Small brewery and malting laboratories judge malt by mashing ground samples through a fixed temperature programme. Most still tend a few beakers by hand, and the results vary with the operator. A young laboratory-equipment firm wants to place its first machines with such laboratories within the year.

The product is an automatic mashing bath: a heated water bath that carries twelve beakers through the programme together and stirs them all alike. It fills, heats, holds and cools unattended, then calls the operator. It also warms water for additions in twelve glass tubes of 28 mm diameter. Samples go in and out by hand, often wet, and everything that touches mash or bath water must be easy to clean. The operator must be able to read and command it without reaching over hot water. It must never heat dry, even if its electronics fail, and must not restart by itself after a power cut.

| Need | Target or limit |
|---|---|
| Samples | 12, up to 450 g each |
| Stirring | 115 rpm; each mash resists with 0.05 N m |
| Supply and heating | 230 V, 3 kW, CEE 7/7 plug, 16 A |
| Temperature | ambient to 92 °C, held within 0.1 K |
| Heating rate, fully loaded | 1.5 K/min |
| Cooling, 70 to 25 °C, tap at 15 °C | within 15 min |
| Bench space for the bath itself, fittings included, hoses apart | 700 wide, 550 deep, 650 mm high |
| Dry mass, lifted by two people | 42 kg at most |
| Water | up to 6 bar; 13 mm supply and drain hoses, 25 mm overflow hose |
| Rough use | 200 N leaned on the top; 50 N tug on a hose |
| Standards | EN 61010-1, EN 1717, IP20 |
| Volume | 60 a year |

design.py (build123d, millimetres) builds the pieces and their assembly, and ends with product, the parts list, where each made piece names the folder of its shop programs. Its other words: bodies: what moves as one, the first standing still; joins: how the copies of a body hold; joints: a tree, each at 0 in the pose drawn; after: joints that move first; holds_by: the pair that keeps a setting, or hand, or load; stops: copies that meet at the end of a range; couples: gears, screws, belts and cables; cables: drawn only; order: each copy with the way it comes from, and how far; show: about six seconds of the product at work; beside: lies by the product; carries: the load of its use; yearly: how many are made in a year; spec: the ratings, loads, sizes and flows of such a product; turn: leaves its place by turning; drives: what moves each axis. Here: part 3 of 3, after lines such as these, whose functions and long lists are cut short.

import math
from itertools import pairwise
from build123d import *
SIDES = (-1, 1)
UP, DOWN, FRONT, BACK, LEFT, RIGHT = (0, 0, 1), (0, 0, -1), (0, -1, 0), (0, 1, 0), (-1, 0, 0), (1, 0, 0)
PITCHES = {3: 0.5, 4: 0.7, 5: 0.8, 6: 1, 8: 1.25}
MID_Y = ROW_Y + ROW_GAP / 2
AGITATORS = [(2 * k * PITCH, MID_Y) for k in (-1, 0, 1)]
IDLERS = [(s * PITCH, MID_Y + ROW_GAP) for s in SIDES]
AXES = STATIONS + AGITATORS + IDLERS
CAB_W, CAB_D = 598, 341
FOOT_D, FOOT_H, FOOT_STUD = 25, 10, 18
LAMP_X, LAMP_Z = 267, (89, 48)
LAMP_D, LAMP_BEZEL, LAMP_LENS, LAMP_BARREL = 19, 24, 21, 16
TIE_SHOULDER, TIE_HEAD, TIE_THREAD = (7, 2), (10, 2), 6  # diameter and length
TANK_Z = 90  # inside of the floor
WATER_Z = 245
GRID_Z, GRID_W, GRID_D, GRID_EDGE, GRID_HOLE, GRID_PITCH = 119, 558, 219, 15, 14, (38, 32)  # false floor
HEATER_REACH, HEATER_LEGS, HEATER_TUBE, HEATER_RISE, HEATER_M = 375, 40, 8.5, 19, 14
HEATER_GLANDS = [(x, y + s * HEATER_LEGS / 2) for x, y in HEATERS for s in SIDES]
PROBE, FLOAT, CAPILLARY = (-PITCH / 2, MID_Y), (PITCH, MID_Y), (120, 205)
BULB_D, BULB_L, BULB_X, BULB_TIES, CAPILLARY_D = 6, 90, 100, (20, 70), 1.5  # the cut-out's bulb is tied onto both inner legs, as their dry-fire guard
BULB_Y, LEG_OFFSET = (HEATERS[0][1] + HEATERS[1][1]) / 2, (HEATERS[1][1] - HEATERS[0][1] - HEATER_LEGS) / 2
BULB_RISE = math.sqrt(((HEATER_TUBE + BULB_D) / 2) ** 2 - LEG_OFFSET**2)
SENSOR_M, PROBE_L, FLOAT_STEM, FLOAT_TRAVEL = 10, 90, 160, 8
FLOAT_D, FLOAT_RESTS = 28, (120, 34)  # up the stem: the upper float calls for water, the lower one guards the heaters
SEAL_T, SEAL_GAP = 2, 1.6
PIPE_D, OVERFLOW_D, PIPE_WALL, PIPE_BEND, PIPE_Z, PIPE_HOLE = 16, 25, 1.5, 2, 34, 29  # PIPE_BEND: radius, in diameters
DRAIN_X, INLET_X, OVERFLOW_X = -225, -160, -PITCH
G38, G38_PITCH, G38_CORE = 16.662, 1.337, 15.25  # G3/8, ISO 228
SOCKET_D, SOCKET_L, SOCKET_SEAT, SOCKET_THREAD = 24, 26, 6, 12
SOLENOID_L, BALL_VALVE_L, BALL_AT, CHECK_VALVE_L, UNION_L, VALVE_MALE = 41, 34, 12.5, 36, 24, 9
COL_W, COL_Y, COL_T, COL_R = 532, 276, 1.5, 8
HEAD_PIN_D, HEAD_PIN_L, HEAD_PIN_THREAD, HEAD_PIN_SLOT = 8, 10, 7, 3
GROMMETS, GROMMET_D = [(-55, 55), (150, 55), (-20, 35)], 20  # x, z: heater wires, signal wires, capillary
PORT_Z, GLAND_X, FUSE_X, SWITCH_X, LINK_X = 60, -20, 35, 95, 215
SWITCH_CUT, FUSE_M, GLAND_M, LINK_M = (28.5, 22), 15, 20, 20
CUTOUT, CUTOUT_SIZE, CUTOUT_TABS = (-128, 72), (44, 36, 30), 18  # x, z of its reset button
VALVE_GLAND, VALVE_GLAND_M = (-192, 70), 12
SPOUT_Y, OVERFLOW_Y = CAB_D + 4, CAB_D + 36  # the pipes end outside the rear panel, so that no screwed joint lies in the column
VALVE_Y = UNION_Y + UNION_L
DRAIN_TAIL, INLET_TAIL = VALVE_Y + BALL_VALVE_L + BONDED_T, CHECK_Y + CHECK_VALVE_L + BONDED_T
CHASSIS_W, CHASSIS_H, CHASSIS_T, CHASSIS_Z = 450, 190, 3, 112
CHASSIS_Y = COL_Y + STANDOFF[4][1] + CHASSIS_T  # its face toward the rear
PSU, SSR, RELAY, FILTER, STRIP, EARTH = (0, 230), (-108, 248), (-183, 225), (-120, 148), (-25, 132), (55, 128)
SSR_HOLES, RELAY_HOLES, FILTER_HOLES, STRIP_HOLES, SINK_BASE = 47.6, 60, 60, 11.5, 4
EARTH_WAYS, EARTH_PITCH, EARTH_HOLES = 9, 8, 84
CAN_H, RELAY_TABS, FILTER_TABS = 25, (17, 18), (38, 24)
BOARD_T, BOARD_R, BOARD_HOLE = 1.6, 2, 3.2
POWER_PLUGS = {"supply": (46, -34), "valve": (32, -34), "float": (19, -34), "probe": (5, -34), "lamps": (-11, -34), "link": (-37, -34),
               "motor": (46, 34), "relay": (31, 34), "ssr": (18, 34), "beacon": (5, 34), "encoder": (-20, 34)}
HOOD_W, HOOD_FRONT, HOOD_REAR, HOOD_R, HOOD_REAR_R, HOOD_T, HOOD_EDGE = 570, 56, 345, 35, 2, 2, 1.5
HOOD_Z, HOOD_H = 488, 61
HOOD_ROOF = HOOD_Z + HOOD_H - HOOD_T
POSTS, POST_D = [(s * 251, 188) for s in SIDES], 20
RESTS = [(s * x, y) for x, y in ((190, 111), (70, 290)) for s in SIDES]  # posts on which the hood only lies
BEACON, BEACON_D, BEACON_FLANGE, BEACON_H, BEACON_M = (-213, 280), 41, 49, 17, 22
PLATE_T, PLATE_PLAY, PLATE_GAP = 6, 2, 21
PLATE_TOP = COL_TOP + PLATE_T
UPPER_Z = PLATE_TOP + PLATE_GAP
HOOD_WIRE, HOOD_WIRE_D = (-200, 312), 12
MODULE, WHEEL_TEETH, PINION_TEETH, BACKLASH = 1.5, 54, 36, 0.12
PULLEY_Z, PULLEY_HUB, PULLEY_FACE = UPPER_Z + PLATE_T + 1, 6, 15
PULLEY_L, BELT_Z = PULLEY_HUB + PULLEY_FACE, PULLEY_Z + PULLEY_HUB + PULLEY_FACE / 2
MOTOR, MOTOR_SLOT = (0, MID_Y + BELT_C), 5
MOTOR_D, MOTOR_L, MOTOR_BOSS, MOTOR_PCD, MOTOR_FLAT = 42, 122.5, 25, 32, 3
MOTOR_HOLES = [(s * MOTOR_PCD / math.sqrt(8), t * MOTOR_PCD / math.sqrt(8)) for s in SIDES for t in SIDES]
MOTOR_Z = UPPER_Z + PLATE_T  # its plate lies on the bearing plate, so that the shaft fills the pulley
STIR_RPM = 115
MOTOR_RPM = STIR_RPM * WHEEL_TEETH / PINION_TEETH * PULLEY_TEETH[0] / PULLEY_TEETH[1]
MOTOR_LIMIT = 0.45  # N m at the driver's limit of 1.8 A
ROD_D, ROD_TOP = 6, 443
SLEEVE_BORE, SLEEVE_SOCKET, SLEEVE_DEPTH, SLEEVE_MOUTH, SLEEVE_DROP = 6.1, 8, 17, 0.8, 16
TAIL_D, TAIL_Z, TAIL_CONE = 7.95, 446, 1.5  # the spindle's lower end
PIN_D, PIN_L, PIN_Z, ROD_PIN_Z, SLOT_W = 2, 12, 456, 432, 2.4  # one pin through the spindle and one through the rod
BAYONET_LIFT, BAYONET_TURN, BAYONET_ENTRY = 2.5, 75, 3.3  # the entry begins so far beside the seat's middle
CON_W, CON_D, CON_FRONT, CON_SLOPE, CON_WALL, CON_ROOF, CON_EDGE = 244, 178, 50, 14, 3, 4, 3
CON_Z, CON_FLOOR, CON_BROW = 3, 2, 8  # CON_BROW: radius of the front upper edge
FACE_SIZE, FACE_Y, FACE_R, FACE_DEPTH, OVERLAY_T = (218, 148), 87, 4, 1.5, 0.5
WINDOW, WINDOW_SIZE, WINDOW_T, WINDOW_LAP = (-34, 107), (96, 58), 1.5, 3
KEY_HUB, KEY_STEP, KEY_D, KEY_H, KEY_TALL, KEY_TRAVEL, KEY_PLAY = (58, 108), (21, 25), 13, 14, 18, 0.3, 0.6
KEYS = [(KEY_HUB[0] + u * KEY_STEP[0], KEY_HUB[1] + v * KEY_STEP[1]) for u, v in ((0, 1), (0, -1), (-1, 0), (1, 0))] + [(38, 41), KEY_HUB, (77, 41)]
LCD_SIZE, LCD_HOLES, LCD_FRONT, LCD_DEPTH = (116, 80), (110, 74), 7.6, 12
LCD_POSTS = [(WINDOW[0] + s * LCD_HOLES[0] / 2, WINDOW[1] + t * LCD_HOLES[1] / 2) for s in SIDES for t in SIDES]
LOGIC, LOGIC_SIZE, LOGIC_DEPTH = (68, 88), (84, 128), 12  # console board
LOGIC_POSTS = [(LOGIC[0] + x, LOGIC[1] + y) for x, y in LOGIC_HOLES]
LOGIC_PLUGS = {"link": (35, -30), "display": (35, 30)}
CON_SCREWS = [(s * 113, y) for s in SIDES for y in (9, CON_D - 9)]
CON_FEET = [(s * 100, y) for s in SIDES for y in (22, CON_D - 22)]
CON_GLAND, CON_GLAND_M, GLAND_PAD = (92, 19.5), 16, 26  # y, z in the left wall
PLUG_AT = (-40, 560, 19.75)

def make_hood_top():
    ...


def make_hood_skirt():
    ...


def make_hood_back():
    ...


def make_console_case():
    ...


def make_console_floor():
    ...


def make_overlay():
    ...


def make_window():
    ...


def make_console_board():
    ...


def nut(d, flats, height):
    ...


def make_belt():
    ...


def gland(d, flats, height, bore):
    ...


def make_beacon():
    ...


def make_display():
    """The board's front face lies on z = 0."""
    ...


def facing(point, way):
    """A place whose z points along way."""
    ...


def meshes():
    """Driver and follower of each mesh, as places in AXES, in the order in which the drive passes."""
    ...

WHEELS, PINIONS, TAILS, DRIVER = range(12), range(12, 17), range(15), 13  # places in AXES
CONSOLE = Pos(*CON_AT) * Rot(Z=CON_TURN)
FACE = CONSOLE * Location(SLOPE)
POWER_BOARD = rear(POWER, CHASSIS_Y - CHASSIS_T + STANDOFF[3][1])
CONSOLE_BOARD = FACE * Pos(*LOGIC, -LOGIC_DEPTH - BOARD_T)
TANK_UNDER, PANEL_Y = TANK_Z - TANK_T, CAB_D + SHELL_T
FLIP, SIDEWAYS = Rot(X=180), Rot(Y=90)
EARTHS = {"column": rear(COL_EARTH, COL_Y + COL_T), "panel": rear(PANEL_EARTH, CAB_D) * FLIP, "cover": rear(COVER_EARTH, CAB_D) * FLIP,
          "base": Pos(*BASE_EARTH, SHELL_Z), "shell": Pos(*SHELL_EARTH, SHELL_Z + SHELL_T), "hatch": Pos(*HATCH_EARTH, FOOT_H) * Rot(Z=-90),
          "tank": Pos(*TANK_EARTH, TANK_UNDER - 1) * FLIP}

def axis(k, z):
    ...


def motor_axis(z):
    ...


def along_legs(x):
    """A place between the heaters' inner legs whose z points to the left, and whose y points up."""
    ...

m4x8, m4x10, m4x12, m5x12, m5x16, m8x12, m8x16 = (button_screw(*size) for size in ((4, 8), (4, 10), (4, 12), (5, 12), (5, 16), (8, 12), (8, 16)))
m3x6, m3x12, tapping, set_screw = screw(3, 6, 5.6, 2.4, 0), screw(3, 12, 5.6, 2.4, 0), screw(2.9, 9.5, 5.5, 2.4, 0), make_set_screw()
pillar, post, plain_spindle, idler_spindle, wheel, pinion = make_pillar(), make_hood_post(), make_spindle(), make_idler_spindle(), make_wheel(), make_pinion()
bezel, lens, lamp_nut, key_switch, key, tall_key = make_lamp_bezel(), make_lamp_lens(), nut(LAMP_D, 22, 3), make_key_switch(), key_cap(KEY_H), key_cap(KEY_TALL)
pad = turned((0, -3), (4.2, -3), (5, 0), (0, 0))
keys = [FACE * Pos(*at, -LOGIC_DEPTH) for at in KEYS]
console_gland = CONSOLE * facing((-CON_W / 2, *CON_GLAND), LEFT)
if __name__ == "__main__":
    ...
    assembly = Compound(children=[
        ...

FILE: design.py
        Pos(*AXES[DRIVER], BELT_Z) * Rot(Z=90) * make_belt(),  # Belt-1
        *[Pos(*at, UPPER_Z + PLATE_T) * post for at in POSTS + RESTS],  # Hood post
        *[Pos(*at, UPPER_Z) * FLIP * m8x16 for at in POSTS + RESTS],  # Post screw, thread lock
        Pos(0, 0, HOOD_ROOF) * make_hood_top(),  # Hood top-1
        Pos(0, 0, HOOD_Z) * make_hood_skirt(),  # Hood skirt-1
        Pos(0, HOOD_REAR, HOOD_Z) * make_hood_back(),  # Hood back-1
        *[Pos(*at, HOOD_Z + HOOD_H) * m8x12 for at in POSTS],  # Hood screw
        Pos(*BEACON, HOOD_Z + HOOD_H) * make_beacon(),  # Call beacon-1
        Pos(*BEACON, HOOD_ROOF) * FLIP * nut(BEACON_M, 27, 5),  # Call beacon nut-1
        CONSOLE * make_console_case(),  # Console case-1
        CONSOLE * Pos(0, 0, CON_Z) * make_console_floor(),  # Console floor-1
        *[CONSOLE * Pos(*at, CON_Z) * pad for at in CON_FEET],  # Console foot
        *[CONSOLE * Pos(*at, CON_Z) * FLIP * tapping for at in CON_SCREWS],  # Console screw
        *[FACE * Pos(*at, -LCD_DEPTH - BOARD_T) * FLIP * tapping for at in LCD_POSTS],  # Console screw
        *[FACE * Pos(*at, -LOGIC_DEPTH - BOARD_T) * FLIP * tapping for at in LOGIC_POSTS],  # Console screw
        FACE * Pos(0, 0, -FACE_DEPTH) * make_overlay(),  # Overlay-1
        FACE * Pos(*WINDOW, -FACE_DEPTH - WINDOW_T) * make_window(),  # Display window-1
        FACE * Pos(*WINDOW, -LCD_DEPTH) * make_display(),  # Display-1
        CONSOLE_BOARD * make_console_board(),  # Console board-1
        *[place * key_switch for place in keys],  # Key switch
        *[place * key for place in keys[:5]],  # Black key
        keys[5] * tall_key,  # White key-1
        keys[6] * tall_key,  # Stop key-1
        console_gland * gland(CON_GLAND_M, 19, 25, 7.2),  # Console gland-1
        console_gland * Pos(0, 0, -CON_WALL) * FLIP * nut(CON_GLAND_M, 22, 5),  # Console gland nut-1
    ])


# ---------------------------------------------------------------- product


def named(name, count, first=1):
    return [f"{name}-{k}" for k in range(first, first + count)]


def spot(place, *at):
    return list((place * Pos(*at)).position)


def way(place, *direction):
    return list((place * Pos(*direction)).position - place.position)


def made(folder, material, finish, threads=()):
    return {"folder": folder, "material": material, "finish": finish, **({"threads": list(threads)} if threads else {})}


def bought(name, material, finish, grams, threads=()):
    return {"bought": name, "material": material, "finish": finish, "grams": grams, **({"threads": list(threads)} if threads else {})}


def thread(male, d, start, end, pitch=None, at=(0, 0)):
    return {"male": male, "d": d, "pitch": pitch or PITCHES[d], "from": [*at, start], "to": [*at, end]}


def cross_thread(z, inner, outer):
    return {"male": False, "d": 4, "pitch": PITCHES[4], "from": [inner, 0, z], "to": [outer, 0, z]}


def put(copies, start, travel=30, **more):
    return {"put": [copies] if isinstance(copies, str) else copies, "from": list(start), "travel": travel, **more}


def lay(copies, *moves):
    return {"put": copies, "path": [list(move) for move in moves]}


def earthing(sheet, start, *further):
    return [lay([f"{name}-{list(EARTHS).index(sheet) + 1}"], 15 * Vector(start), *further) for name in ("Earth lug", "Toothed lock washer", "Earth nut")]


def group(name, first, *steps):
    return {"group": name, "steps": [{"put": [first] if isinstance(first, str) else first}, *steps]}


STEEL, FLAT, STAINLESS, SHEET, PLATE = "steel DC01", "mild steel S235", "stainless steel 304", "aluminium 5052-H32", "aluminium 6061-T6"
WHITE, BRIGHT = "#f3f1e8 paint", "polished stainless steel"
BALL_VALVE = "drain ball valve G3/8, male to female, with T handle, PTFE seats, 120 C"
SOLENOID = "water solenoid valve 2/2, G3/8, 24 V DC 6 W, closed at rest, 10 bar, EPDM seat, with strainer and a flow regulator of 4 l/min"
LEVEL = "float level switch with two floats, stainless, two reed contacts 24 V 0.5 A, M10 x 1, 120 C"
ROCKER = "mains rocker switch, 2-pole, 250 V 16 A, snap-in for a cut-out of 28.5 x 22"
GEAR_MOTOR = "planetary gear motor 42 mm, 24 V 2.8 A, 420 rpm, 0.8 N m, with Hall encoder and suppression capacitors"
POWER_RELAY = "power relay, 2 normally open contacts 250 V 25 A, coil 24 V DC 1.9 W, flange mount"
MAINS_FILTER = "mains filter 250 V 16 A, flange mount"
KEY = "tactile switch 12 x 12, surface mount, 2.6 N, with round cap 13"
RED_LAMP, GREEN_LAMP = (f"LED pilot lamp 19 mm, 24 V 15 mA, {colour}" for colour in ("red", "green"))
SET_SCREW = "Set screw, thread lock"

PIECES = {
    "Base": made("base", STEEL, WHITE),
    "Hatch": made("hatch", STEEL, WHITE),
    "Cabinet shell": made("cabinet_shell", STEEL, WHITE),
    "Column": made("column", STEEL, WHITE),
    "Nut bar": made("nut_bar", FLAT, "zinc steel"),
    "Foot bar": made("foot_bar", FLAT, "zinc steel"),
    "Rear panel": made("rear_panel", STEEL, WHITE),
    "Column cover": made("column_cover", STEEL, WHITE),
    "Chassis": made("chassis", SHEET, "aluminium"),
    "Tank trough": made("tank_trough", STAINLESS, "stainless steel"),
    "Tank end": made("tank_end", STAINLESS, "stainless steel"),
    "Drain pipe": made("drain_pipe", STAINLESS, "stainless steel"),
    "Inlet pipe": made("inlet_pipe", STAINLESS, "stainless steel"),
    "Overflow pipe": made("overflow_pipe", STAINLESS, "stainless steel"),
    "Pipe stay": made("pipe_stay", STAINLESS, "stainless steel"),
    "Pipe brace": made("pipe_brace", STAINLESS, "stainless steel"),
    "Pipe socket": made("pipe_socket", STAINLESS, "stainless steel", [thread(False, G38, 0, -SOCKET_THREAD, G38_PITCH)]),
    "False floor": made("false_floor", STAINLESS, "stainless steel"),
    "Long lagging": made("long_lagging", "foam", "dark grey foam"),  # closed-cell EPDM foam for 150 C
    "End lagging": made("end_lagging", "foam", "dark grey foam"),
    "Deck gasket": made("deck_gasket", "foam", "grey foam"),  # soft closed-cell silicone foam, 20 kPa, adhesive underneath
    "Deck": made("deck", STAINLESS, BRIGHT),
    "Splash lip": made("splash_lip", "rubber EPDM", "grey rubber"),  # adhesive underneath
    "Grip ring": made("grip_ring", "silicone", "black rubber"),
    "Stopper": made("stopper", "silicone", "black rubber"),
    "Beaker": made("beaker", STAINLESS, BRIGHT),
    "Drive plate": made("drive_plate", PLATE, "aluminium"),
    "Bearing plate": made("bearing_plate", PLATE, "aluminium"),
    "Motor plate": made("motor_plate", FLAT, "zinc steel"),
    "Pillar": made("pillar", PLATE, "aluminium"),
    "Hood post": made("hood_post", PLATE, "aluminium"),
    "Spindle": made("spindle", "stainless steel 303", "stainless steel"),
    "Drive spindle": made("drive_spindle", "stainless steel 303", "stainless steel"),
    "Idler spindle": made("idler_spindle", "stainless steel 303", "stainless steel"),
    "Wheel": made("wheel", "acetal (POM)", "white plastic"),
    "Pinion": made("pinion", "brass C360", "brass"),
    "Slinger": made("slinger", "silicone", "grey rubber"),
    "Coupling sleeve": made("coupling_sleeve", "brass C360", "nickel"),
    "Stirrer rod": made("stirrer_rod", STAINLESS, BRIGHT),
    "Agitator rod": made("agitator_rod", STAINLESS, BRIGHT),
    "Blade": made("blade", STAINLESS, "stainless steel"),
    "Hood top": made("hood_top", SHEET, WHITE),
    "Hood skirt": made("hood_skirt", SHEET, WHITE),
    "Hood back": made("hood_back", SHEET, WHITE),
    "Console case": made("console_case", "PA12", WHITE),
    "Console floor": made("console_floor", SHEET, "aluminium"),
    "Overlay": made("overlay", "PET", "#8d9099 plastic"),
    "Display window": made("display_window", "acrylic", "dark green clear"),
    "Power board": made("power_board", "FR4", "green"),
    "Console board": made("console_board", "FR4", "green"),
    **{name: {"bought": size, "finish": "stainless steel"} for size, names in {
        "ISO7380 M4x8": ["Base screw", "Hatch screw", "Cover screw", "Brace screw", "Chassis screw", "Flange screw", "Motor screw, thread lock"],
        "ISO7380 M4x10": ["Tension screw, thread lock"],
        "ISO7380 M4x12": ["Deck screw", "Sink screw"],
        "ISO7380 M5x12": ["Pillar screw"],
        "ISO7380 M5x16": ["Column screw", "Head screw, thread lock"],
        "ISO7380 M8x16": ["Post screw, thread lock"],
        "ISO7380 M8x12": ["Hood screw"],
        "ISO7045 M3x6": ["Supply screw", "Board screw"],
        "ISO7045 M3x12": ["Strip screw"],
        "TAPPING 2.9x9.5": ["Console screw"],
        "ISO4026 M4x8": [SET_SCREW],
        "CLINCH M4": ["Base nut", "Hatch nut", "Deck nut", "Tie nut", "Cover nut", "Brace nut", "Chassis nut"],
        "CLINCH M6": ["Clinch nut M6"],
        "STANDOFF M4x12": ["Chassis standoff"],
        "STANDOFF M3x10": ["Board standoff"],
        "STUD M4x12": ["Earth stud"],
        "ISO4032 M4": ["Earth nut"],
        "ISO2338 6x40": ["Dowel"],
        "ISO4035 M10x1": ["Sensor nut", "Cut-out nut"],
        "ISO4035 M14x1.5": ["Heater nut"],
        "BEARING 688": ["Bearing inner ring", "Bearing outer ring"],  # stainless, sealed on both sides, clearance C3
    }.items() for name in names},
    "Console foot": {"bought": "FOOT 10x3", "finish": "black rubber"},
    "Foot": bought("rubber foot 25 x 10 with stud M6 x 18", "rubber", "black rubber", 11, [thread(True, 6, 0, FOOT_STUD)]),
    "Heating lamp": bought(RED_LAMP, "brass", "chrome", 14, [thread(True, LAMP_D, 0, -LAMP_BARREL, 1)]),
    "Red lens": bought(RED_LAMP, "PC", "#b4232d plastic", 1),
    "Power lamp": bought(GREEN_LAMP, "brass", "chrome", 14, [thread(True, LAMP_D, 0, -LAMP_BARREL, 1)]),
    "Green lens": bought(GREEN_LAMP, "PC", "#12705a plastic", 1),
    "Lamp nut": bought("panel nut M19 x 1", "brass", "nickel", 3, [thread(False, LAMP_D, 0, 3, 1)]),
    "Call beacon": bought("LED signal lamp 41 mm, red, 24 V 40 mA, M22", "PC", "#8c1c24 plastic", 28, [thread(True, BEACON_M, 0, -18, 1.5)]),
    "Call beacon nut": bought("panel nut M22 x 1.5", "PA6", "black plastic", 2, [thread(False, BEACON_M, 0, 5, 1.5)]),
    "Drain valve": bought(BALL_VALVE, "brass", "nickel", 68, [thread(True, G38, 0, -VALVE_MALE, G38_PITCH), thread(False, G38, BALL_VALVE_L, BALL_VALVE_L - 9.5, G38_PITCH)]),
    "Drain valve handle": bought(BALL_VALVE, "aluminium", "red paint", 7),
    "Inlet valve": bought(SOLENOID, "brass", "brass", 290, [thread(True, G38, 0, -VALVE_MALE, G38_PITCH), thread(False, G38, SOLENOID_L, SOLENOID_L - 10, G38_PITCH)]),
    "Inlet valve plunger": bought(SOLENOID, "stainless steel 430", "stainless steel", 11),
    **dict.fromkeys(("Inlet union", "Drain union"), bought("swivel adaptor G3/8, male to union nut, with flat EPDM seal, 16 bar", "brass", "nickel", 34,
                                                           [thread(True, G38, 0, -VALVE_MALE, G38_PITCH), thread(False, G38, UNION_L, UNION_L - 9.5, G38_PITCH)])),
    "Bonded seal": bought("bonded seal G3/8, 17.28 x 23.8 x 2, stainless with EPDM lip", "stainless steel 316", "stainless steel", 2.4),
    "Check valve": bought("double check valve G3/8, male to female, EN 1717, 10 bar", "brass", "nickel", 62,
                          [thread(True, G38, 0, -VALVE_MALE, G38_PITCH), thread(False, G38, CHECK_VALVE_L, CHECK_VALVE_L - 9.5, G38_PITCH)]),
    "Hose tail": bought("hose barb fitting G3/8 with a sealing face, hexagon 22, hose 13 mm, brass", "brass", "nickel", 36, [thread(True, G38, 0, -8, G38_PITCH)]),
    "Heater": bought("tubular heating element 230 V 1500 W, water, U 40 x 375 with legs bent down, M14", "stainless steel 321", "stainless steel", 250,
                     [thread(True, HEATER_M, 0, -15, 1.5, (0, s * HEATER_LEGS / 2)) for s in SIDES]),
    "Heater seal": bought("flat seal 14 x 22 x 2, EPDM", "rubber EPDM", "black rubber", 0.6),
    "Sensor seal": bought("flat seal 10 x 16 x 2, EPDM", "rubber EPDM", "black rubber", 0.3),
    "Temperature probe": bought("Pt100 temperature sensor, class A, 4-wire, 6 x 90, M10 x 1", "stainless steel 316", "stainless steel", 28, [thread(True, SENSOR_M, 0, -14, 1)]),
    "Level switch": bought(LEVEL, "stainless steel 316", "stainless steel", 48, [thread(True, SENSOR_M, 0, -14, 1)]),
    "Level switch float": bought(LEVEL, "stainless steel 316", "stainless steel", 9),
    "Thermal cut-out": bought("capillary thermal cut-out 150 C, manual reset, 250 V 16 A, tube 1000, M10 x 1", "PBT", "black plastic", 60, [thread(True, SENSOR_M, 0, 9, 1)]),
    "Cut-out bulb": bought("bulb 6 x 90, stainless, bears 330 C, as it comes on the capillary of the cut-out", "stainless steel 304", "stainless steel", 15),

    "Capillary gland": bought("capillary gland M10 x 1, split seal for a tube of 1.5, 150 C", "stainless steel 304", "stainless steel", 20, [thread(True, SENSOR_M, 0, 12, 1)]),
    "Bulb tie": {**bought("stainless steel cable tie 4.6 x 100, ball lock", "stainless steel 316", "stainless steel", 1.2), "flexible": True},
    "Tie screw": bought("low-head shoulder screw M4 x 6, shoulder 7 x 2, stainless", STAINLESS, "stainless steel", 2.3, [thread(True, 4, 0, -TIE_THREAD)]),
    "Head pin": bought("locating pin 8 x 10, tapered, with hexagon socket and stud M5 x 7, stainless", STAINLESS, "stainless steel", 4.3, [thread(True, 5, 0, -HEAD_PIN_THREAD)]),
    "Tank earth stud": bought("weld stud M4 x 10 with a wide flange of 13, stainless", STAINLESS, "stainless steel", 2, [thread(True, 4, 2, 10)]),
    "Deck spacer": bought("round spacer M4 x 4, plain, outside 8, stainless", STAINLESS, "stainless steel", 1.1),
    "Earth bar": bought("earth terminal bar, brass, 9 ways of 4 mm2", "brass", "brass", 55),
    "Earth lug": bought("ring terminal M4, insulated, 1.5 to 2.5 mm2", "copper", "tin", 1),
    "Toothed lock washer": bought("toothed lock washer DIN 6797 A 4.3", "stainless spring steel 301", "stainless steel", 0.1),
    "Hood grommet": bought("rubber grommet, hole 12, bore 7, panel 6", "rubber EPDM", "black rubber", 1),
    "Grommet": bought("rubber grommet, hole 20, bore 15, panel 1.5", "rubber EPDM", "black rubber", 2),
    "Power supply": bought("enclosed power supply 230 V to 24 V DC 4.5 A 108 W", "aluminium", "aluminium", 340,
                           [thread(False, 3, 0, 3.5, at=(s * 52.5, t * 38.5)) for s in SIDES for t in SIDES]),
    "Heat sink": bought("heat sink for solid state relay, 80 x 92 x 32, 2 K/W", "aluminium 6063-T6", "black aluminium", 155),
    "Solid state relay": bought("solid state relay 25 A 230 V, zero crossing, input 3 to 32 V DC", "PBT", "black plastic", 100),
    "Safety relay": bought(POWER_RELAY, "PBT", "black plastic", 80),
    "Safety relay terminals": bought(POWER_RELAY, "PBT", "black plastic", 10),
    "Mains filter": bought(MAINS_FILTER, "steel", "tin", 120),
    "Mains filter terminals": bought(MAINS_FILTER, "PBT", "black plastic", 9),
    "Mains filter pole": bought(MAINS_FILTER, "brass", "tin", 2),
    "Terminal strip": bought("terminal strip, 3 poles, 4 mm2, 450 V 24 A", "PA6", "white plastic", 12),
    "Cord gland": bought("cable gland M20 x 1.5 with strain relief, cord 6 to 12", "PA6", "black plastic", 9, [thread(True, GLAND_M, 0, -8, 1.5)]),
    "Cord gland nut": bought("lock nut M20 x 1.5", "PA6", "black plastic", 2, [thread(False, GLAND_M, 0, 6, 1.5)]),
    "Valve gland": bought("cable gland M12 x 1.5 with strain relief, cord 3 to 6.5", "PA6", "black plastic", 3.5, [thread(True, VALVE_GLAND_M, 0, -8, 1.5)]),
    "Valve gland nut": bought("lock nut M12 x 1.5", "PA6", "black plastic", 1, [thread(False, VALVE_GLAND_M, 0, 5, 1.5)]),
    "Console gland": bought("cable gland M16 x 1.5 with strain relief, cord 4 to 8", "PA6", "light grey plastic", 6, [thread(True, CON_GLAND_M, 0, -8, 1.5)]),
    "Console gland nut": bought("lock nut M16 x 1.5", "PA6", "light grey plastic", 1.5, [thread(False, CON_GLAND_M, 0, 5, 1.5)]),
    "Fuse holder": bought("panel fuse holder 6.3 x 32 with screw cap and fuse T 16 A 250 V", "PBT", "black plastic", 14, [thread(True, FUSE_M, 0, -12, 1)]),
    "Fuse holder nut": bought("panel nut M15 x 1", "PA6", "black plastic", 1, [thread(False, FUSE_M, 0, 4, 1)]),
    "Mains switch": bought(ROCKER, "PA6", "black plastic", 10.9),
    "Mains switch rocker": bought(ROCKER, "PA6", "black plastic", 3.6),
    "Mains plug": bought("mains plug CEE 7/7, 250 V 16 A, moulded on its cord 3 x 1.5 mm2", "PVC", "black plastic", 55),
    "Link socket": bought("circular connector GX20, 12 poles, keyed panel socket", "zinc", "nickel", 16, [thread(True, LINK_M, 0, 13, 1)]),
    "Link socket nut": bought("panel nut M20 x 1", "brass", "nickel", 2.5, [thread(False, LINK_M, 0, 2, 1)]),
    "Link plug": bought("circular connector GX20, 12 poles, keyed cable plug with screw ring and cable clamp", "zinc", "nickel", 28, [thread(False, LINK_M, 3.5, 12, 1)]),
    **dict.fromkeys(("Sleeve pin", "Rod pin"), {**bought("slotted spring pin ISO 8752 2 x 12, stainless", "stainless spring steel 301", "stainless steel", 0.18), "flexible": True}),
    "Gear motor": bought(GEAR_MOTOR, "steel and zinc", "zinc steel", 640, [thread(False, 4, 0, -8, at=at) for at in MOTOR_HOLES]),
    "Gear motor shaft": bought(GEAR_MOTOR, "steel C45", "steel", 12),
    "Motor pulley": bought("timing pulley T5, 20 teeth, 10 mm belt, bore 8, without hub", "aluminium 6061", "aluminium", 28, [cross_thread(PULLEY_FACE / 2, 4, 13.5)]),
    "Spindle pulley": bought("timing pulley T5, 40 teeth, 10 mm belt, bore 8", "aluminium 6061", "aluminium", 125, [cross_thread(PULLEY_HUB / 2, 4, 11.5)]),
    "Belt": {**bought("timing belt T5, 10 wide, endless, 450 long, 90 teeth", "rubber", "black rubber", 11), "flexible": True},
    "Display": bought("graphic LCD module 240 x 128, serial, 5 V 90 mA with backlight", "glass and FR4", "#27453a plastic", 85),
    "Key switch": bought(KEY, "PA6", "black plastic", 0.9),
    "Black key": bought(KEY, "ABS", "#1c1c22 plastic", 1.2),
    "White key": bought(KEY, "ABS", "white plastic", 1.2),
    "Stop key": bought(KEY, "ABS", "#b4232d plastic", 1.2),
}

COUNT = len(AXES)
JOINTS = named("stirrer", len(WHEELS)) + named("agitator", len(AGITATORS)) + named("idler", len(IDLERS))
SHAFTS = named("Spindle", DRIVER) + ["Drive spindle-1", f"Spindle-{DRIVER + 1}"] + named("Idler spindle", len(IDLERS))
GEARS = named("Wheel", len(WHEELS)) + named("Pinion", len(PINIONS))
RODS = named("Stirrer rod", len(WHEELS)) + named("Agitator rod", len(AGITATORS))
SLEEVES, PINS, ROD_PINS, BLADES, SLINGERS, PADDLES = (named(name, len(TAILS)) for name in ("Coupling sleeve", "Sleeve pin", "Rod pin", "Blade", "Slinger", "paddle"))
FLOATS, BULB_STRAPS, BONDED = named("Level switch float", 2), named("Bulb tie", 2), named("Bonded seal", 5)
INNER, OUTER, SET_SCREWS = named("Bearing inner ring", 2 * COUNT), named("Bearing outer ring", 2 * COUNT), named(SET_SCREW, COUNT + 2)
KEY_CAPS, KEY_SWITCHES = named("Black key", 5) + ["White key-1", "Stop key-1"], named("Key switch", len(KEYS))
KEY_JOINTS = [f"{name} key" for name in ("up", "down", "left", "right", "start", "enter", "stop")]
PIPES, SOCKETS = ["Drain pipe-1", "Inlet pipe-1", "Overflow pipe-1"], named("Pipe socket", 2)
STUDS = dict(zip(EARTHS, named("Earth stud", len(EARTHS) - 1)))  # the tank's is welded on
RADIAL = [way(axis(k, 0), 1, 0, 0) for k in range(COUNT)]  # where each spindle's flats look
ABOVE_FACE, UNDER_FACE, CONSOLE_LEFT, CONSOLE_RIGHT = way(FACE, *UP), way(FACE, *DOWN), way(CONSOLE, *LEFT), way(CONSOLE, *RIGHT)

BODIES = {
    "frame": [],
    "motor": ["Gear motor shaft-1", "Motor pulley-1", SET_SCREWS[-1]],
    **{JOINTS[k]: [SHAFTS[k], GEARS[k], SET_SCREWS[k], *INNER[k::COUNT]] + ([PINS[k], SLINGERS[k]] if k in TAILS else [])
       + ["Spindle pulley-1", SET_SCREWS[-2]] * (k == DRIVER) for k in range(COUNT)},
    **{PADDLES[k]: [RODS[k], BLADES[k], ROD_PINS[k]] for k in TAILS},
    **{f"sleeve-{k + 1}": [SLEEVES[k]] for k in TAILS},
    **{name: [cap] for name, cap in zip(KEY_JOINTS, KEY_CAPS)},
    "drain": ["Drain valve handle-1"],
    "inlet": ["Inlet valve plunger-1"],
    "float": FLOATS[:1],
    "low float": FLOATS[1:],
    "mains": ["Mains switch rocker-1"],
}

JOINS = [[copy, host, kind] for host, kind, copies in (
    ("Base-1", "press", named("Hatch nut", 4) + [STUDS["base"]]),
    ("Hatch-1", "press", [STUDS["hatch"]]),
    ("Cabinet shell-1", "press", named("Clinch nut M6", 4) + named("Base nut", 4) + named("Deck nut", 4) + [STUDS["shell"]]),
    ("Column-1", "press", named("Cover nut", 10) + named("Tie nut", 2) + named("Chassis standoff", 4) + [STUDS["column"]]),
    ("Column cover-1", "press", [STUDS["cover"]]),
    ("Chassis-1", "press", named("Board standoff", 5) + named("Chassis nut", 8)),
    ("Column-1", "glue", named("Nut bar", 2, 3)),  # a drop keeps those at the foot in place until their screws are in
    ("Deck-1", "glue", ["Splash lip-1"]),
    ("Deck-1", "snap", named("Grip ring", 12) + named("Stopper", 12)),
    ("Column-1", "snap", named("Grommet", 3)),
    ("Drive plate-1", "press", named("Dowel", 2)),
    ("Drive plate-1", "snap", ["Hood grommet-1"]),
    ("Rear panel-1", "press", named("Brace nut", 2) + [STUDS["panel"]]),
    ("Rear panel-1", "snap", ["Mains switch-1"]),
    ("Tank trough-1", "weld", named("Tank end", 2) + PIPES + ["Pipe stay-1"]),  # TIG
    ("Pipe stay-1", "weld", PIPES),
    ("Tank earth stud-1", "weld", ["Tank trough-1"]),  # by capacitor discharge
    ("Hood skirt-1", "weld", ["Hood top-1", "Hood back-1"]),  # TIG, dressed flush
    ("Hood top-1", "weld", ["Hood back-1"]),
    ("Tank trough-1", "glue", named("Long lagging", 2) + ["Deck gasket-1"]),
    ("Cabinet shell-1", "glue", named("End lagging", 2)),
    ("Console case-1", "glue", ["Overlay-1", "Display window-1"]),
    ("Console floor-1", "glue", named("Console foot", 4)),
    ("Console board-1", "solder", KEY_SWITCHES),
    *[(tied, "tie", BULB_STRAPS) for tied in ("Heater-1", "Heater-2", "Cut-out bulb-1")],
) for copy in copies] + [[a, b, kind] for kind, ones, others in (
    ("weld", PIPES[:2] + RODS, SOCKETS + BLADES),  # TIG
    ("press", ROD_PINS + PINS + SLINGERS + INNER, RODS + SHAFTS[:len(TAILS)] * 2 + SHAFTS * 2),  # the slingers are stretched on
    ("rests", ["False floor-1"], ["Tank trough-1"]),
    ("rests", named("Beaker", 12), named("Grip ring", 12)),  # the rings' ribs grip them as well
) for a, b in zip(ones, others)]

ORDER = [
    {"put": ["Base-1"]}, put(named("Hatch nut", 4), UP), put(STUDS["base"], DOWN), *earthing("base", UP),
    group("shell", "Cabinet shell-1", *[lay(named("Clinch nut M6", 2, 2 + s) + [f"Base nut-{k}" for k in nuts], (0, 0, 10), (-40 * s, 10, 0), (0, 0, 270)) for s, nuts in zip(SIDES, ((1, 3), (2, 4)))],
          *[lay(named("Deck nut", 2, 2 + s), (0, 0, -10), (-40 * s, 0, 0), (0, 0, 40)) for s in SIDES],
          put(STUDS["shell"], DOWN), *earthing("shell", UP, (40, 0, 0), (0, 0, 260)),
          put(["Heating lamp-1", "Red lens-1"], FRONT), put(["Power lamp-1", "Green lens-1"], FRONT), put(named("Lamp nut", 2), BACK),
          put("End lagging-1", RIGHT), put("End lagging-2", LEFT)),
    put("@shell", UP), put(named("Base screw", 4) + named("Foot", 4), DOWN),
    group("tank", "Tank trough-1", put("Tank end-1", LEFT), put("Tank end-2", RIGHT), put(PIPES, DOWN, 180), put("Pipe stay-1", BACK, 130), put(SOCKETS, BACK),
          put("Tank earth stud-1", DOWN),
          put(named("Heater seal", 4) + named("Sensor seal", 2), UP, 190), put(named("Heater", 2), UP, 220), put(named("Heater nut", 4), DOWN, 50),
          put("Temperature probe-1", UP, 200), put(["Level switch-1", *FLOATS], UP, 200), put(named("Sensor nut", 2), DOWN),
          put("Sensor seal-3", DOWN), put("Capillary gland-1", DOWN), put("Sensor nut-3", UP, 190),
          *earthing("tank", DOWN), put("Long lagging-1", FRONT), put("Long lagging-2", BACK)),
    put("@tank", UP, 260),
    group("column", "Column-1", *[lay([name], (0, 0, 10), (-40 * s, 0, 0), (0, 70, 0)) for name, s in zip(named("Nut bar", 2, 3), SIDES)],
          *[lay(named("Cover nut", 2, 2 + s) + named("Cover nut", 3, 5 if s < 0 else 8), (0, -10, 0), (-40 * s, 0, 0), (0, 40, 0)) for s in SIDES],
          *[lay([name], (0, 0, -10), (-40 * s, 0, 0), (0, 70, 0)) for name, s in zip(named("Nut bar", 2), SIDES)], put(named("Head pin", 2), UP),
          put(named("Tie nut", 2), BACK, 80), put(named("Tie screw", 2), FRONT),
          put(named("Chassis standoff", 4) + [STUDS["column"]], FRONT), put(named("Grommet", 3), BACK), *earthing("column", BACK)),
    put("@column", BACK, 115), put(named("Foot bar", 2), DOWN), put(named("Column screw", 4), DOWN),
    group("chassis", "Chassis-1", put(named("Board standoff", 5) + named("Chassis nut", 8), FRONT),
          put(["Power supply-1", "Heat sink-1", "Terminal strip-1", "Earth bar-1", "Power board-1"], BACK), put("Solid state relay-1", BACK, 40),
          put(["Safety relay-1", "Safety relay terminals-1"], BACK, 40), put(["Mains filter-1", "Mains filter terminals-1", *named("Mains filter pole", 2)], BACK, 40),
          put(named("Supply screw", 4), FRONT), put(named("Sink screw", 2) + named("Flange screw", 6) + named("Strip screw", 2) + named("Board screw", 5), BACK, 50)),
    put("@chassis", BACK, 80), put(named("Chassis screw", 4), BACK, 80),
    group("rear panel", "Rear panel-1", put(named("Brace nut", 2), FRONT), put(STUDS["panel"], BACK), *earthing("panel", FRONT),
          put(["Cord gland-1", "Valve gland-1", "Fuse holder-1"], BACK, 50), put(["Mains switch-1", "Mains switch rocker-1"], BACK), put(["Link socket-1", "Thermal cut-out-1"], FRONT),
          put(["Cord gland nut-1", "Valve gland nut-1", "Fuse holder nut-1"], FRONT, 50), put(["Link socket nut-1", "Cut-out nut-1"], BACK)),
    put("@rear panel", BACK, 90), put(named("Cover screw", 4), BACK),
    put("Pipe brace-1", BACK, 50), put(named("Brace screw", 2), BACK),
    put(BONDED[:2], BACK), put(["Drain union-1", "Inlet union-1"], BACK), put(["Drain valve-1", "Drain valve handle-1"], BACK), put(["Inlet valve-1", "Inlet valve plunger-1"], BACK),
    put(BONDED[2], BACK), put("Check valve-1", BACK), put(BONDED[3:], BACK), put(named("Hose tail", 2), BACK),
    put("Cut-out bulb-1", UP, 170), *[{"put": [tie], "in_place": "tied"} for tie in BULB_STRAPS],  # the bulb has come through its grommet and gland
    put("False floor-1", UP, 200),
    *[group(PADDLES[k], RODS[k], put(BLADES[k], DOWN), put(SLEEVES[k], UP), put(ROD_PINS[k], RADIAL[k], 15)) for k in TAILS],
    put([f"@{name}" for name in PADDLES[len(WHEELS):]], UP, 160),
    put("Deck gasket-1", UP, 200), put(named("Deck spacer", 4), UP),
    group("deck", "Deck-1", put("Splash lip-1", UP), put(named("Grip ring", 12), UP), put(named("Stopper", 12), UP)),
    put("@deck", UP, 260), put(named("Deck screw", 4), UP),
    put(named("Beaker", 12), UP, 130), put([f"@{name}" for name in PADDLES[:len(WHEELS)]], UP, 130),
    *[group(JOINTS[k], SHAFTS[k], put([INNER[k], OUTER[k]], DOWN, 80), put(GEARS[k], UP, 60), put(SET_SCREWS[k], RADIAL[k], 15), put([INNER[k + COUNT], OUTER[k + COUNT]], UP, 40))
      for k in range(COUNT)],
    group("drive", "Motor plate-1", put(["Gear motor-1", "Gear motor shaft-1"], DOWN), put(named("Motor screw, thread lock", 4), UP)),
    group("top plate", "Bearing plate-1", put(named("Hood post", 6), UP), put(named("Post screw, thread lock", 6), DOWN)),
    group("head", "Drive plate-1", put(named("Dowel", 2), UP), put("Hood grommet-1", UP), put(named("Pillar", 6), UP), put(named("Pillar screw", 6), DOWN),
          *[put(f"@{name}", UP, 80) for name in JOINTS], put("@top plate", UP, 40), put(named("Pillar screw", 6, 7), UP),
          put("@drive", UP, 140), put(named("Tension screw, thread lock", 4), UP), put(["Spindle pulley-1", "Motor pulley-1"], UP),
          put(SET_SCREWS[-2], RADIAL[DRIVER], 40), put(SET_SCREWS[-1], way(motor_axis(0), *RIGHT), 25), {"put": ["Belt-1"], "in_place": "wound"},
          put(SLINGERS, DOWN, 70), *[put(PINS[k], RADIAL[k], 15) for k in TAILS]),
    put("@head", UP, 110, aside=dict.fromkeys(SLEEVES, [0, 0, -SLEEVE_DROP])), put(named("Head screw, thread lock", 4), UP),  # the sleeves are down, and are hooked on afterwards
    group("hood", "Hood skirt-1", put("Hood back-1", BACK), put("Hood top-1", UP), put("Call beacon-1", UP), put("Call beacon nut-1", DOWN, 70)),
    put("@hood", UP, 80), put(named("Hood screw", 2), UP),
    group("cover", "Column cover-1", put(STUDS["cover"], BACK), *earthing("cover", FRONT)),
    put("@cover", BACK), put(named("Cover screw", 6, 5), BACK),
    group("hatch", "Hatch-1", put(STUDS["hatch"], DOWN), *earthing("hatch", UP)),
    put("@hatch", DOWN), put(named("Hatch screw", 4), DOWN),
    group("key board", "Console board-1", *[put(list(pair), ABOVE_FACE) for pair in zip(KEY_SWITCHES, KEY_CAPS)]),
    group("console", "Console case-1", put("Display window-1", ABOVE_FACE), put("Overlay-1", ABOVE_FACE), put("Console gland-1", CONSOLE_LEFT), put("Console gland nut-1", CONSOLE_RIGHT, 12),
          lay(["Display-1"], 12 * Vector(UNDER_FACE), (0, 0, -80)), lay(["@key board"], 15 * Vector(UNDER_FACE), (0, 0, -80)),
          put(named("Console screw", 9, 5), UNDER_FACE, 15), put("Console floor-1", DOWN), put(named("Console screw", 4) + named("Console foot", 4), DOWN)),
    put("@console", UP, 100), put("Link plug-1", BACK), put("Mains plug-1", UP, 50),
]

# Each of these terminals is its point and the first corner of the wire that leaves it
LIVE, NEUTRAL, GROUND, SIGNAL = "brown", "blue", "yellow green", "grey"
POLES = ((-1, "red"), (1, "black"))
TAB_Y, STRIP_Y, DUCT_Z = CHASSIS_Y + CAN_H + 6, CHASSIS_Y + 6, CHASSIS_Z - 10
CORD, ((MAINS_X, HOLE_Z), (SIGNAL_X, _), (TUBE_X, TUBE_Z)) = (GLAND_X, CAB_D - 10, PORT_Z), GROMMETS


def terminal(point, out, length=12):
    return [tuple(point), tuple(Vector(point) + Vector(out) * length)]


def switch_tab(inward, side, out, length=12):
    return terminal((SWITCH_X - 10 * inward, CAB_D - 21, PORT_Z + 5.5 * side), out, length)


def filter_tab(end, side, length=14):
    return terminal((FILTER[0] + end * FILTER_TABS[0] / 2, TAB_Y, FILTER[1] + side * FILTER_TABS[1] / 2), (end, 0, 0), length)


def relay_tab(row, side, length=12):
    return terminal((RELAY[0] + side * RELAY_TABS[1] / 2, TAB_Y, RELAY[1] + row * RELAY_TABS[0]), (0 if row else side, 0, row), length)


def ssr_screw(row, side, length=24):
    return terminal((SSR[0] + 12.7 * side, CHASSIS_Y + SINK_BASE + 16, SSR[1] + 28 * row), (0, 0, row), length)


def strip_pole(pole, row, length=12):
    return terminal((STRIP[0] + pole * STRIP_HOLES, STRIP_Y, STRIP[1] + 10.5 * row), (0, 0, row), length)


def supply_pole(pole, length=8):
    return terminal((PSU[0] - 7 + 9.5 * pole, CHASSIS_Y + 14, PSU[1] - 62.5), DOWN, length)


def earth_lug(name, length=16):
    return terminal(spot(EARTHS[name], 18.3, 0, 2.5), way(EARTHS[name], *RIGHT), length)


def earth_way(k, length):
    return terminal((EARTH[0] + (k - EARTH_WAYS // 2) * EARTH_PITCH, CHASSIS_Y + 5, EARTH[1] - 4.5), DOWN, length)


def under_tank(x, z):
    """Corners of a core that passes the mains grommet, x and z off its middle."""
    return [(MAINS_X + x, COL_Y + 22, HOLE_Z + z), (MAINS_X + x, COL_Y - 36, HOLE_Z + z)]


def heater_tab(k, out, length=18):
    return terminal((*HEATER_GLANDS[k], TANK_Z - 31), out, length)


def cutout_tab(side, length):
    return terminal((CUTOUT[0] + CUTOUT_SIZE[0] / 2 + 5, CAB_D + 9 - CUTOUT_SIZE[2], CUTOUT[1] + side * CUTOUT_TABS / 2), RIGHT, length)


def board_plug(name, aside=0, length=24):
    return terminal(spot(POWER_BOARD, POWER_PLUGS[name][0] - aside, POWER_PLUGS[name][1], BOARD_T), BACK, length)


def below(x, y, z=DUCT_Z + 38):
    """Corners of a signal lead that falls from the power board and passes the grommet, x and y off its middle."""
    return [(SIGNAL_X - 10, TAB_Y, z), (SIGNAL_X + x, 309 + y, DUCT_Z), (SIGNAL_X + x, 309 + y, HOLE_Z + y), (SIGNAL_X + x, COL_Y - 22, HOLE_Z + y)]


def lead(d, colour, *corners):
    """A cable in straight runs, with bends of 3.3 diameters' radius."""
    points = [Vector(p) for p in corners]
    runs = [(b - a).normalized() for a, b in pairwise(points)]
    through = [(points[0], runs[0])]
    for p, before, after in zip(points[1:], runs, runs[1:]):
        reach = 3.3 * d * math.tan(math.radians(before.get_angle(after)) / 2)
        through += [(p - before * reach, before), (p + after * reach, after)]
    through.append((points[-1], runs[-1]))
    return {"d": d, "finish": f"{colour} plastic", "through": [["frame", list(p), list(w)] for p, w in through]}


# Rails. Mains 230 V 13.5 A: cord, 16 A fuse, two-pole switch, filter, terminal strip; from there the 24 V supply, and by the two-pole safety relay,
#   the solid state relay and the cut-out the two 1500 W heaters, in silicone wire of 1.5 mm2 (the supply's in 0.75). The cord's earth ends on the bar on the bare chassis, from which
#   one core each runs to supply, tank, shell, hatch, column, rear panel, cover and base; the deck is screwed to the tank, metal on metal.
# 24 V 4.5 A: enclosed supply to the power board. A relay there feeds the stirrer motor's driver, which holds the current to 1.8 A (the encoder comes back on a cable of its own).
#   Its switches drive the inlet valve (0.25 A), the safety relay's coil (0.08 A, through the lower float's contact), the solid state relay's input with the red lamp,
#   and the beacon; the green lamp hangs on the rail. The upper float only calls for water.
# 5 V 0.5 A: converter on the power board, for the Pt100 converter, the encoder and, by the 12-core link, the console's board and display.
# Each lead ends at the power board in a JST plug of its own kind: supply NV 2, motor VH 2, safety relay XA 2, valve XA 3, solid state relay XH 2, floats XH 3, lamps XH 4,
#   link XH 12, beacon PH 2, encoder PH 3, probe PH 4.
# Both relays and the valve need the link's RUN line, which a latch in the console drives. It is off at power-up, and only the start key sets it. The stop key, a watchdog,
#   or the processor (on a stall, 2 K too much, or the end of the run) clear it. Apart from all this, the cut-out opens if the heaters lie dry; under water their sheaths stay well below its setting.
CABLES = [
    {"d": 8.4, "finish": "black rubber", "through": [["frame", list(point), list(FRONT)] for point in (spot(facing(PLUG_AT, FRONT), 0, 0, 62), (GLAND_X, CAB_D + 32, PORT_Z), CORD)]},  # 2 m long
    lead(3, LIVE, *terminal(CORD, FRONT, 24), (FUSE_X - 2, CORD[1] - 24, PORT_Z)),
    lead(3, LIVE, (FUSE_X + 6, CAB_D - 21, PORT_Z), switch_tab(1, 1, LEFT)[0]),
    lead(3, NEUTRAL, *terminal(CORD, FRONT), (FUSE_X - 20, 319, 46), (FUSE_X + 20, 319, 46), switch_tab(1, -1, LEFT)[0]),
    lead(3, GROUND, *terminal(CORD, FRONT, 30), *earth_way(5, 45)[::-1]),
    lead(3, LIVE, *switch_tab(0, 1, UP, 32), (FILTER[0] - 33, TAB_Y, DUCT_Z - 4), *filter_tab(-1, -1)[::-1]),
    lead(3, NEUTRAL, *switch_tab(0, -1, RIGHT), (SWITCH_X + 12, TAB_Y, DUCT_Z), (FILTER[0] - 40, TAB_Y, DUCT_Z), *filter_tab(-1, 1, 21)[::-1]),
    lead(3, LIVE, *filter_tab(1, -1, 20), (-60, STRIP_Y, DUCT_Z + 7), *strip_pole(-1, -1)[::-1]),
    lead(3, NEUTRAL, *filter_tab(1, 1, 30), (-52, 308, DUCT_Z + 4), *strip_pole(0, -1, 16)[::-1]),
    lead(3, GROUND, *earth_way(0, 18), *strip_pole(1, -1, 16)[::-1]),
    lead(3, GROUND, *earth_way(1, 22), *under_tank(-3.5, -2.5), (60, 175, 70), *earth_lug("tank", 22)[::-1]),
    lead(3, GROUND, *earth_way(2, 27), *under_tank(0, -4.5), *earth_lug("shell", 200)[::-1]),
    lead(3, GROUND, *earth_way(3, 32), *under_tank(3.5, -2.5), (MAINS_X - 10, 120, 30), *earth_lug("hatch", 80)[::-1]),
    lead(3, GROUND, *earth_way(4, 37), *under_tank(0, 0), *earth_lug("base", 55)[::-1]),
    lead(3, GROUND, *earth_way(6, 16), *earth_lug("column", 24)[::-1]),
    lead(3, GROUND, *earth_way(7, 40), *earth_lug("panel", 36)[::-1]),
    lead(3, GROUND, *earth_way(8, 16), (87, 314, DUCT_Z + 5.5), (87, CAB_D - 2.5, 135), *earth_lug("cover", 45)[::-1]),
    *[lead(2.2, colour, *strip_pole(pole, 1, 8), *supply_pole(pole)[::-1]) for pole, colour in ((-1, LIVE), (0, NEUTRAL), (1, GROUND))],
    lead(3, LIVE, *strip_pole(-1, 1), (-62, 300, 154), (-62, 300, 188), (RELAY[0] + 24, TAB_Y, 188), *relay_tab(0, 1, 15)[::-1]),
    lead(3, NEUTRAL, *strip_pole(0, 1, 17), (-68, 304, 159), (-68, 304, 182), (RELAY[0] - 24, TAB_Y, 182), *relay_tab(0, -1, 15)[::-1]),
    lead(3, LIVE, *relay_tab(-1, 1), *ssr_screw(-1, -1)[::-1]),
    lead(3, LIVE, *ssr_screw(-1, 1), (MAINS_X - 3, 330, 165), *cutout_tab(1, 43)[::-1]),
    lead(3, LIVE, *cutout_tab(-1, 43), *under_tank(-3, 2), *heater_tab(2, LEFT)[::-1]),
    lead(3, LIVE, *heater_tab(2, FRONT, 2 * LEG_OFFSET), heater_tab(1, RIGHT)[0]),
    lead(3, NEUTRAL, relay_tab(-1, -1)[0], (RELAY[0] - 9, 334, CHASSIS_Z + 5), (MAINS_X + 3, 326, CHASSIS_Z + 5), (MAINS_X + 3, 316, HOLE_Z + 2), (MAINS_X + 3, 245, HOLE_Z + 2), *heater_tab(3, LEFT)[::-1]),
    lead(3, NEUTRAL, *heater_tab(3, RIGHT), *heater_tab(0, RIGHT, 48)[::-1]),
    {**lead(CAPILLARY_D, SIGNAL, *terminal((CUTOUT[0], CAB_D - CUTOUT_SIZE[2], CUTOUT[1]), FRONT, 23), (TUBE_X, 288, CUTOUT[1]), (TUBE_X, 288, TUBE_Z), (TUBE_X, 245, TUBE_Z), (*CAPILLARY, TUBE_Z),
            (*CAPILLARY, GRID_Z - 3.4), (CAPILLARY[0], BULB_Y, GRID_Z - 3.4), *terminal(spot(along_legs(BULB_X), 0, BULB_RISE, 0), RIGHT, 6)[::-1]), "finish": "stainless steel"},  # capillary
    *[lead(2.2, colour, *board_plug("supply", 2.5 * s), (89 + 2 * s, TAB_Y, 155 - 2 * s), *supply_pole(3.5 - s / 2, 12 + 2 * s)[::-1]) for s, colour in POLES],
    *[lead(2.2, colour, *board_plug("motor", 2 * s), (89 + 2 * s, TAB_Y, 335), *terminal((2 * s - 3, MOTOR[1] + 8, MOTOR_Z - MOTOR_L - 4.5), DOWN, 30)[::-1]) for s, colour in POLES],
    lead(4, SIGNAL, *board_plug("encoder"), (155, TAB_Y, 340), *terminal((4, MOTOR[1] + 8, MOTOR_Z - MOTOR_L - 4.5), DOWN, 22)[::-1]),
    *[lead(1.6, colour, *board_plug("relay", 1.25 * s, 29), (104 + s, 329, 302 - s), *relay_tab(1, s, 60 - s)[::-1]) for s, colour in POLES],
    *[lead(1.6, colour, *board_plug("ssr", 1.25 * s, 32), (117 + s, 332, 308 - s), *ssr_screw(1, s, 32 - s)[::-1]) for s, colour in POLES],
    lead(4, SIGNAL, *board_plug("beacon"), (130, TAB_Y, 320), (*HOOD_WIRE, 345), (*HOOD_WIRE, UPPER_Z - 3), *terminal((*BEACON, HOOD_Z + HOOD_H - 18), DOWN, 17)[::-1]),
    lead(4, SIGNAL, *board_plug("valve", 0, 16), (103, 306, DUCT_Z - 7), (-165, 303, DUCT_Z - 7), (VALVE_GLAND[0], 306, VALVE_GLAND[1]),
         *terminal((INLET_X - 14, VALVE_Y + SOLENOID_L / 2, VALVE_GLAND[1]), LEFT, INLET_X - 14 - VALVE_GLAND[0])[::-1]),
    lead(4, SIGNAL, *board_plug("float"), *below(-3, 3), (130, 180, 45), *terminal((*FLOAT, TANK_Z + SEAL_GAP - 14), DOWN, 32)[::-1]),
    lead(4, SIGNAL, *board_plug("probe"), *below(-3, -3), (0, 180, 45), *terminal((*PROBE, TANK_Z + SEAL_GAP - 14), DOWN, 32)[::-1]),
    *[lead(4, SIGNAL, *board_plug("lamps", 2.5 * s), *below(3, -3 * s), (240, 245, 40 - 3 * s), (LAMP_X, 90, 40 - 3 * s), *terminal((LAMP_X, LAMP_BARREL, z), BACK, 20)[::-1])
      for s, z in zip(SIDES, LAMP_Z)],
    lead(6, SIGNAL, *board_plug("link"), (172, TAB_Y, 140), (LINK_X, 300, DUCT_Z), *terminal((LINK_X, CAB_D - 13.5, PORT_Z), FRONT, 27)[::-1]),
    lead(7, SIGNAL, *terminal((LINK_X, CAB_D + 46, PORT_Z), BACK, 53), (CAB_W / 2 + 4, CAB_D + 99, 3.6), (CAB_W / 2 + 4, 42, 3.6), spot(CONSOLE, -CON_W / 2 - 38, *CON_GLAND),
         spot(CONSOLE, -70, *CON_GLAND), *terminal(spot(CONSOLE_BOARD, *LOGIC_PLUGS["link"], 0), UNDER_FACE, 35)[::-1]),
    lead(1.2, SIGNAL, *terminal(spot(CONSOLE_BOARD, *LOGIC_PLUGS["display"], 0), UNDER_FACE, 20),
         *terminal(spot(FACE, WINDOW[0], WINDOW[1] + LCD_HOLES[1] / 2, -LCD_DEPTH - BOARD_T - 8), UNDER_FACE)[::-1]),  # ribbon
]

product = {
    "name": "Automatic mashing bath, twelve beakers",
    "yearly": 60,
    "pieces": PIECES,
    "bodies": BODIES,
    "joins": JOINS,
    "joints": [
        {"name": "motor", "type": "hinge", "on": "frame", "moves": "motor", "at": [*MOTOR, UPPER_Z], "axis": list(UP)},
        *[{"name": name, "type": "hinge", "on": "frame", "moves": name, "at": [*at, PLATE_TOP], "axis": list(UP)} for name, at in zip(JOINTS, AXES)],
        # Lifted and turned, a sleeve is free of its pin and drops down its rod; these two joints end where it comes free
        *[{"name": f"sleeve-{k + 1}", "type": "turn-slide", "on": JOINTS[k], "moves": f"sleeve-{k + 1}", "at": [*AXES[k], PIN_Z], "axis": list(UP),
           "range": {"slide": [0, BAYONET_LIFT], "turn": [-BAYONET_TURN, 0]}, "after": {f"sleeve-{k + 1}.slide": BAYONET_LIFT}, "holds_by": [SLEEVES[k], PINS[k]]} for k in TAILS],
        # A rod slides in its sleeve only while a hand couples or uncouples it. Let go, it is meant to fall back: in use it hangs on its pin, at the stop at the slot's lower end
        *[{"name": PADDLES[k], "type": "slide", "on": f"sleeve-{k + 1}", "moves": PADDLES[k], "at": [*AXES[k], ROD_PIN_Z], "axis": list(UP), "range": [0, TAIL_Z - ROD_TOP], "holds_by": "hand"} for k in TAILS],
        *[{"name": name, "type": "slide", "on": "frame", "moves": name, "at": spot(FACE, *at, 0), "axis": UNDER_FACE, "range": [0, KEY_TRAVEL]} for name, at in zip(KEY_JOINTS, KEYS)],
        {"name": "drain", "type": "hinge", "on": "frame", "moves": "drain", "at": [DRAIN_X, VALVE_Y + BALL_AT, PIPE_Z], "axis": list(UP), "range": [0, 90]},
        {"name": "inlet", "type": "slide", "on": "frame", "moves": "inlet", "at": [INLET_X, VALVE_Y + SOLENOID_L / 2, PIPE_Z + 17], "axis": list(UP), "range": [0, 2]},
        *[{"name": name, "type": "slide", "on": "frame", "moves": name, "at": [*FLOAT, TANK_Z + z + FLOAT_D / 2], "axis": list(UP), "range": [0, FLOAT_TRAVEL], "holds_by": "load"}
          for name, z in zip(("float", "low float"), FLOAT_RESTS)],
        {"name": "mains", "type": "hinge", "on": "frame", "moves": "mains", "at": [SWITCH_X, PANEL_Y + 1.1, PORT_Z], "axis": list(DOWN), "range": [0, 16]},
    ],
    "stops": [*[{"joint": f"sleeve-{k + 1}.slide", "at": end, "between": [SLEEVES[k], PINS[k]]} for k in TAILS for end in (0, BAYONET_LIFT)],
              *[{"joint": PADDLES[k], "at": 0, "between": [SLEEVES[k], ROD_PINS[k]]} for k in TAILS]],
    "couples": [{"follows": JOINTS[DRIVER], "drive": "motor", "between": ["Spindle pulley-1", "Motor pulley-1"], "belt": "Belt-1"},
                *[{"follows": JOINTS[b], "drive": JOINTS[a], "ratio": -(PINION_TEETH / WHEEL_TEETH) ** (1 if b in WHEELS else -1), "between": [GEARS[b], GEARS[a]]} for a, b in meshes()]],
    "drives": [{"joint": "motor", "by": ["Gear motor-1", "Gear motor shaft-1"], "rated": MOTOR_LIMIT, "peak": MOTOR_LIMIT, "speed": 6 * MOTOR_RPM}],  # all that the driver lets the motor give
    "cables": CABLES,
    "order": ORDER,
    "show": [{"move": {"low float": FLOAT_TRAVEL, "float": FLOAT_TRAVEL, "inlet": 2, "mains": 16}, "seconds": 0.6}, {"move": {"start key": KEY_TRAVEL, "inlet": 0}, "seconds": 0.2},
             {"move": {"start key": 0}, "seconds": 0.2}, {"light": True, "seconds": 0.4}, {"move": {"motor": 4320}, "seconds": 4, "steady": True},
             *[{"move": {f"sleeve-6.{move}": to}, "seconds": 0.2} for move, to in (("slide", BAYONET_LIFT), ("turn", -BAYONET_TURN), ("turn", 0), ("slide", 0))]],
    "carries": [{"on": named("Beaker", 12), "newtons": 53}, {"on": ["Tank trough-1"], "newtons": 190}],  # twelve mashes of 450 g; 19.3 l of water, up to the overflow
    "beside": ["Console case-1"],
    "spec": {
        "grams": 33000,
        "volts": 230, "watts": 3100, "ip": 20,
        "hot": {"Heater-1": 110, "Heater-2": 110},
        "work": [{"drive": "motor", "by": "motor", "out": JOINTS[0], "travel": 360 * STIR_RPM / MOTOR_RPM, "newtons": 600, "rated": 1000 * MOTOR_LIMIT}],  # all twelve mashes, at 50 N mm each
        "loads": [{"on": "Hood top-1", "newtons": 200, "way": list(DOWN), "at": [0, HOOD_FRONT + 20, HOOD_Z + HOOD_H]}, {"in": "Inlet valve-1", "bar": 6}],  # a hand leans on the hood
        "mates": [[socket, "G3/8"] for socket in SOCKETS],
        "flows": [
            {"of": "water", "bar": 6, "in": [INLET_X, INLET_TAIL + 33, PIPE_Z], "out": [INLET_X, MID_Y, TANK_Z + 3], "open": {"inlet": 2}, "shut": {"inlet": 0}, "bore": 2},
            {"of": "water", "bar": 0.02, "in": [DRAIN_X, MID_Y, TANK_Z - 2], "out": [DRAIN_X, DRAIN_TAIL + 33, PIPE_Z], "open": {"drain": 90}, "shut": {"drain": 0}, "bore": 7},
            {"of": "water", "bar": 0.02, "in": [OVERFLOW_X, MID_Y, WATER_Z - 15], "out": [OVERFLOW_X, OVERFLOW_Y - 15, PIPE_Z], "bore": 20},
        ],
    },
}
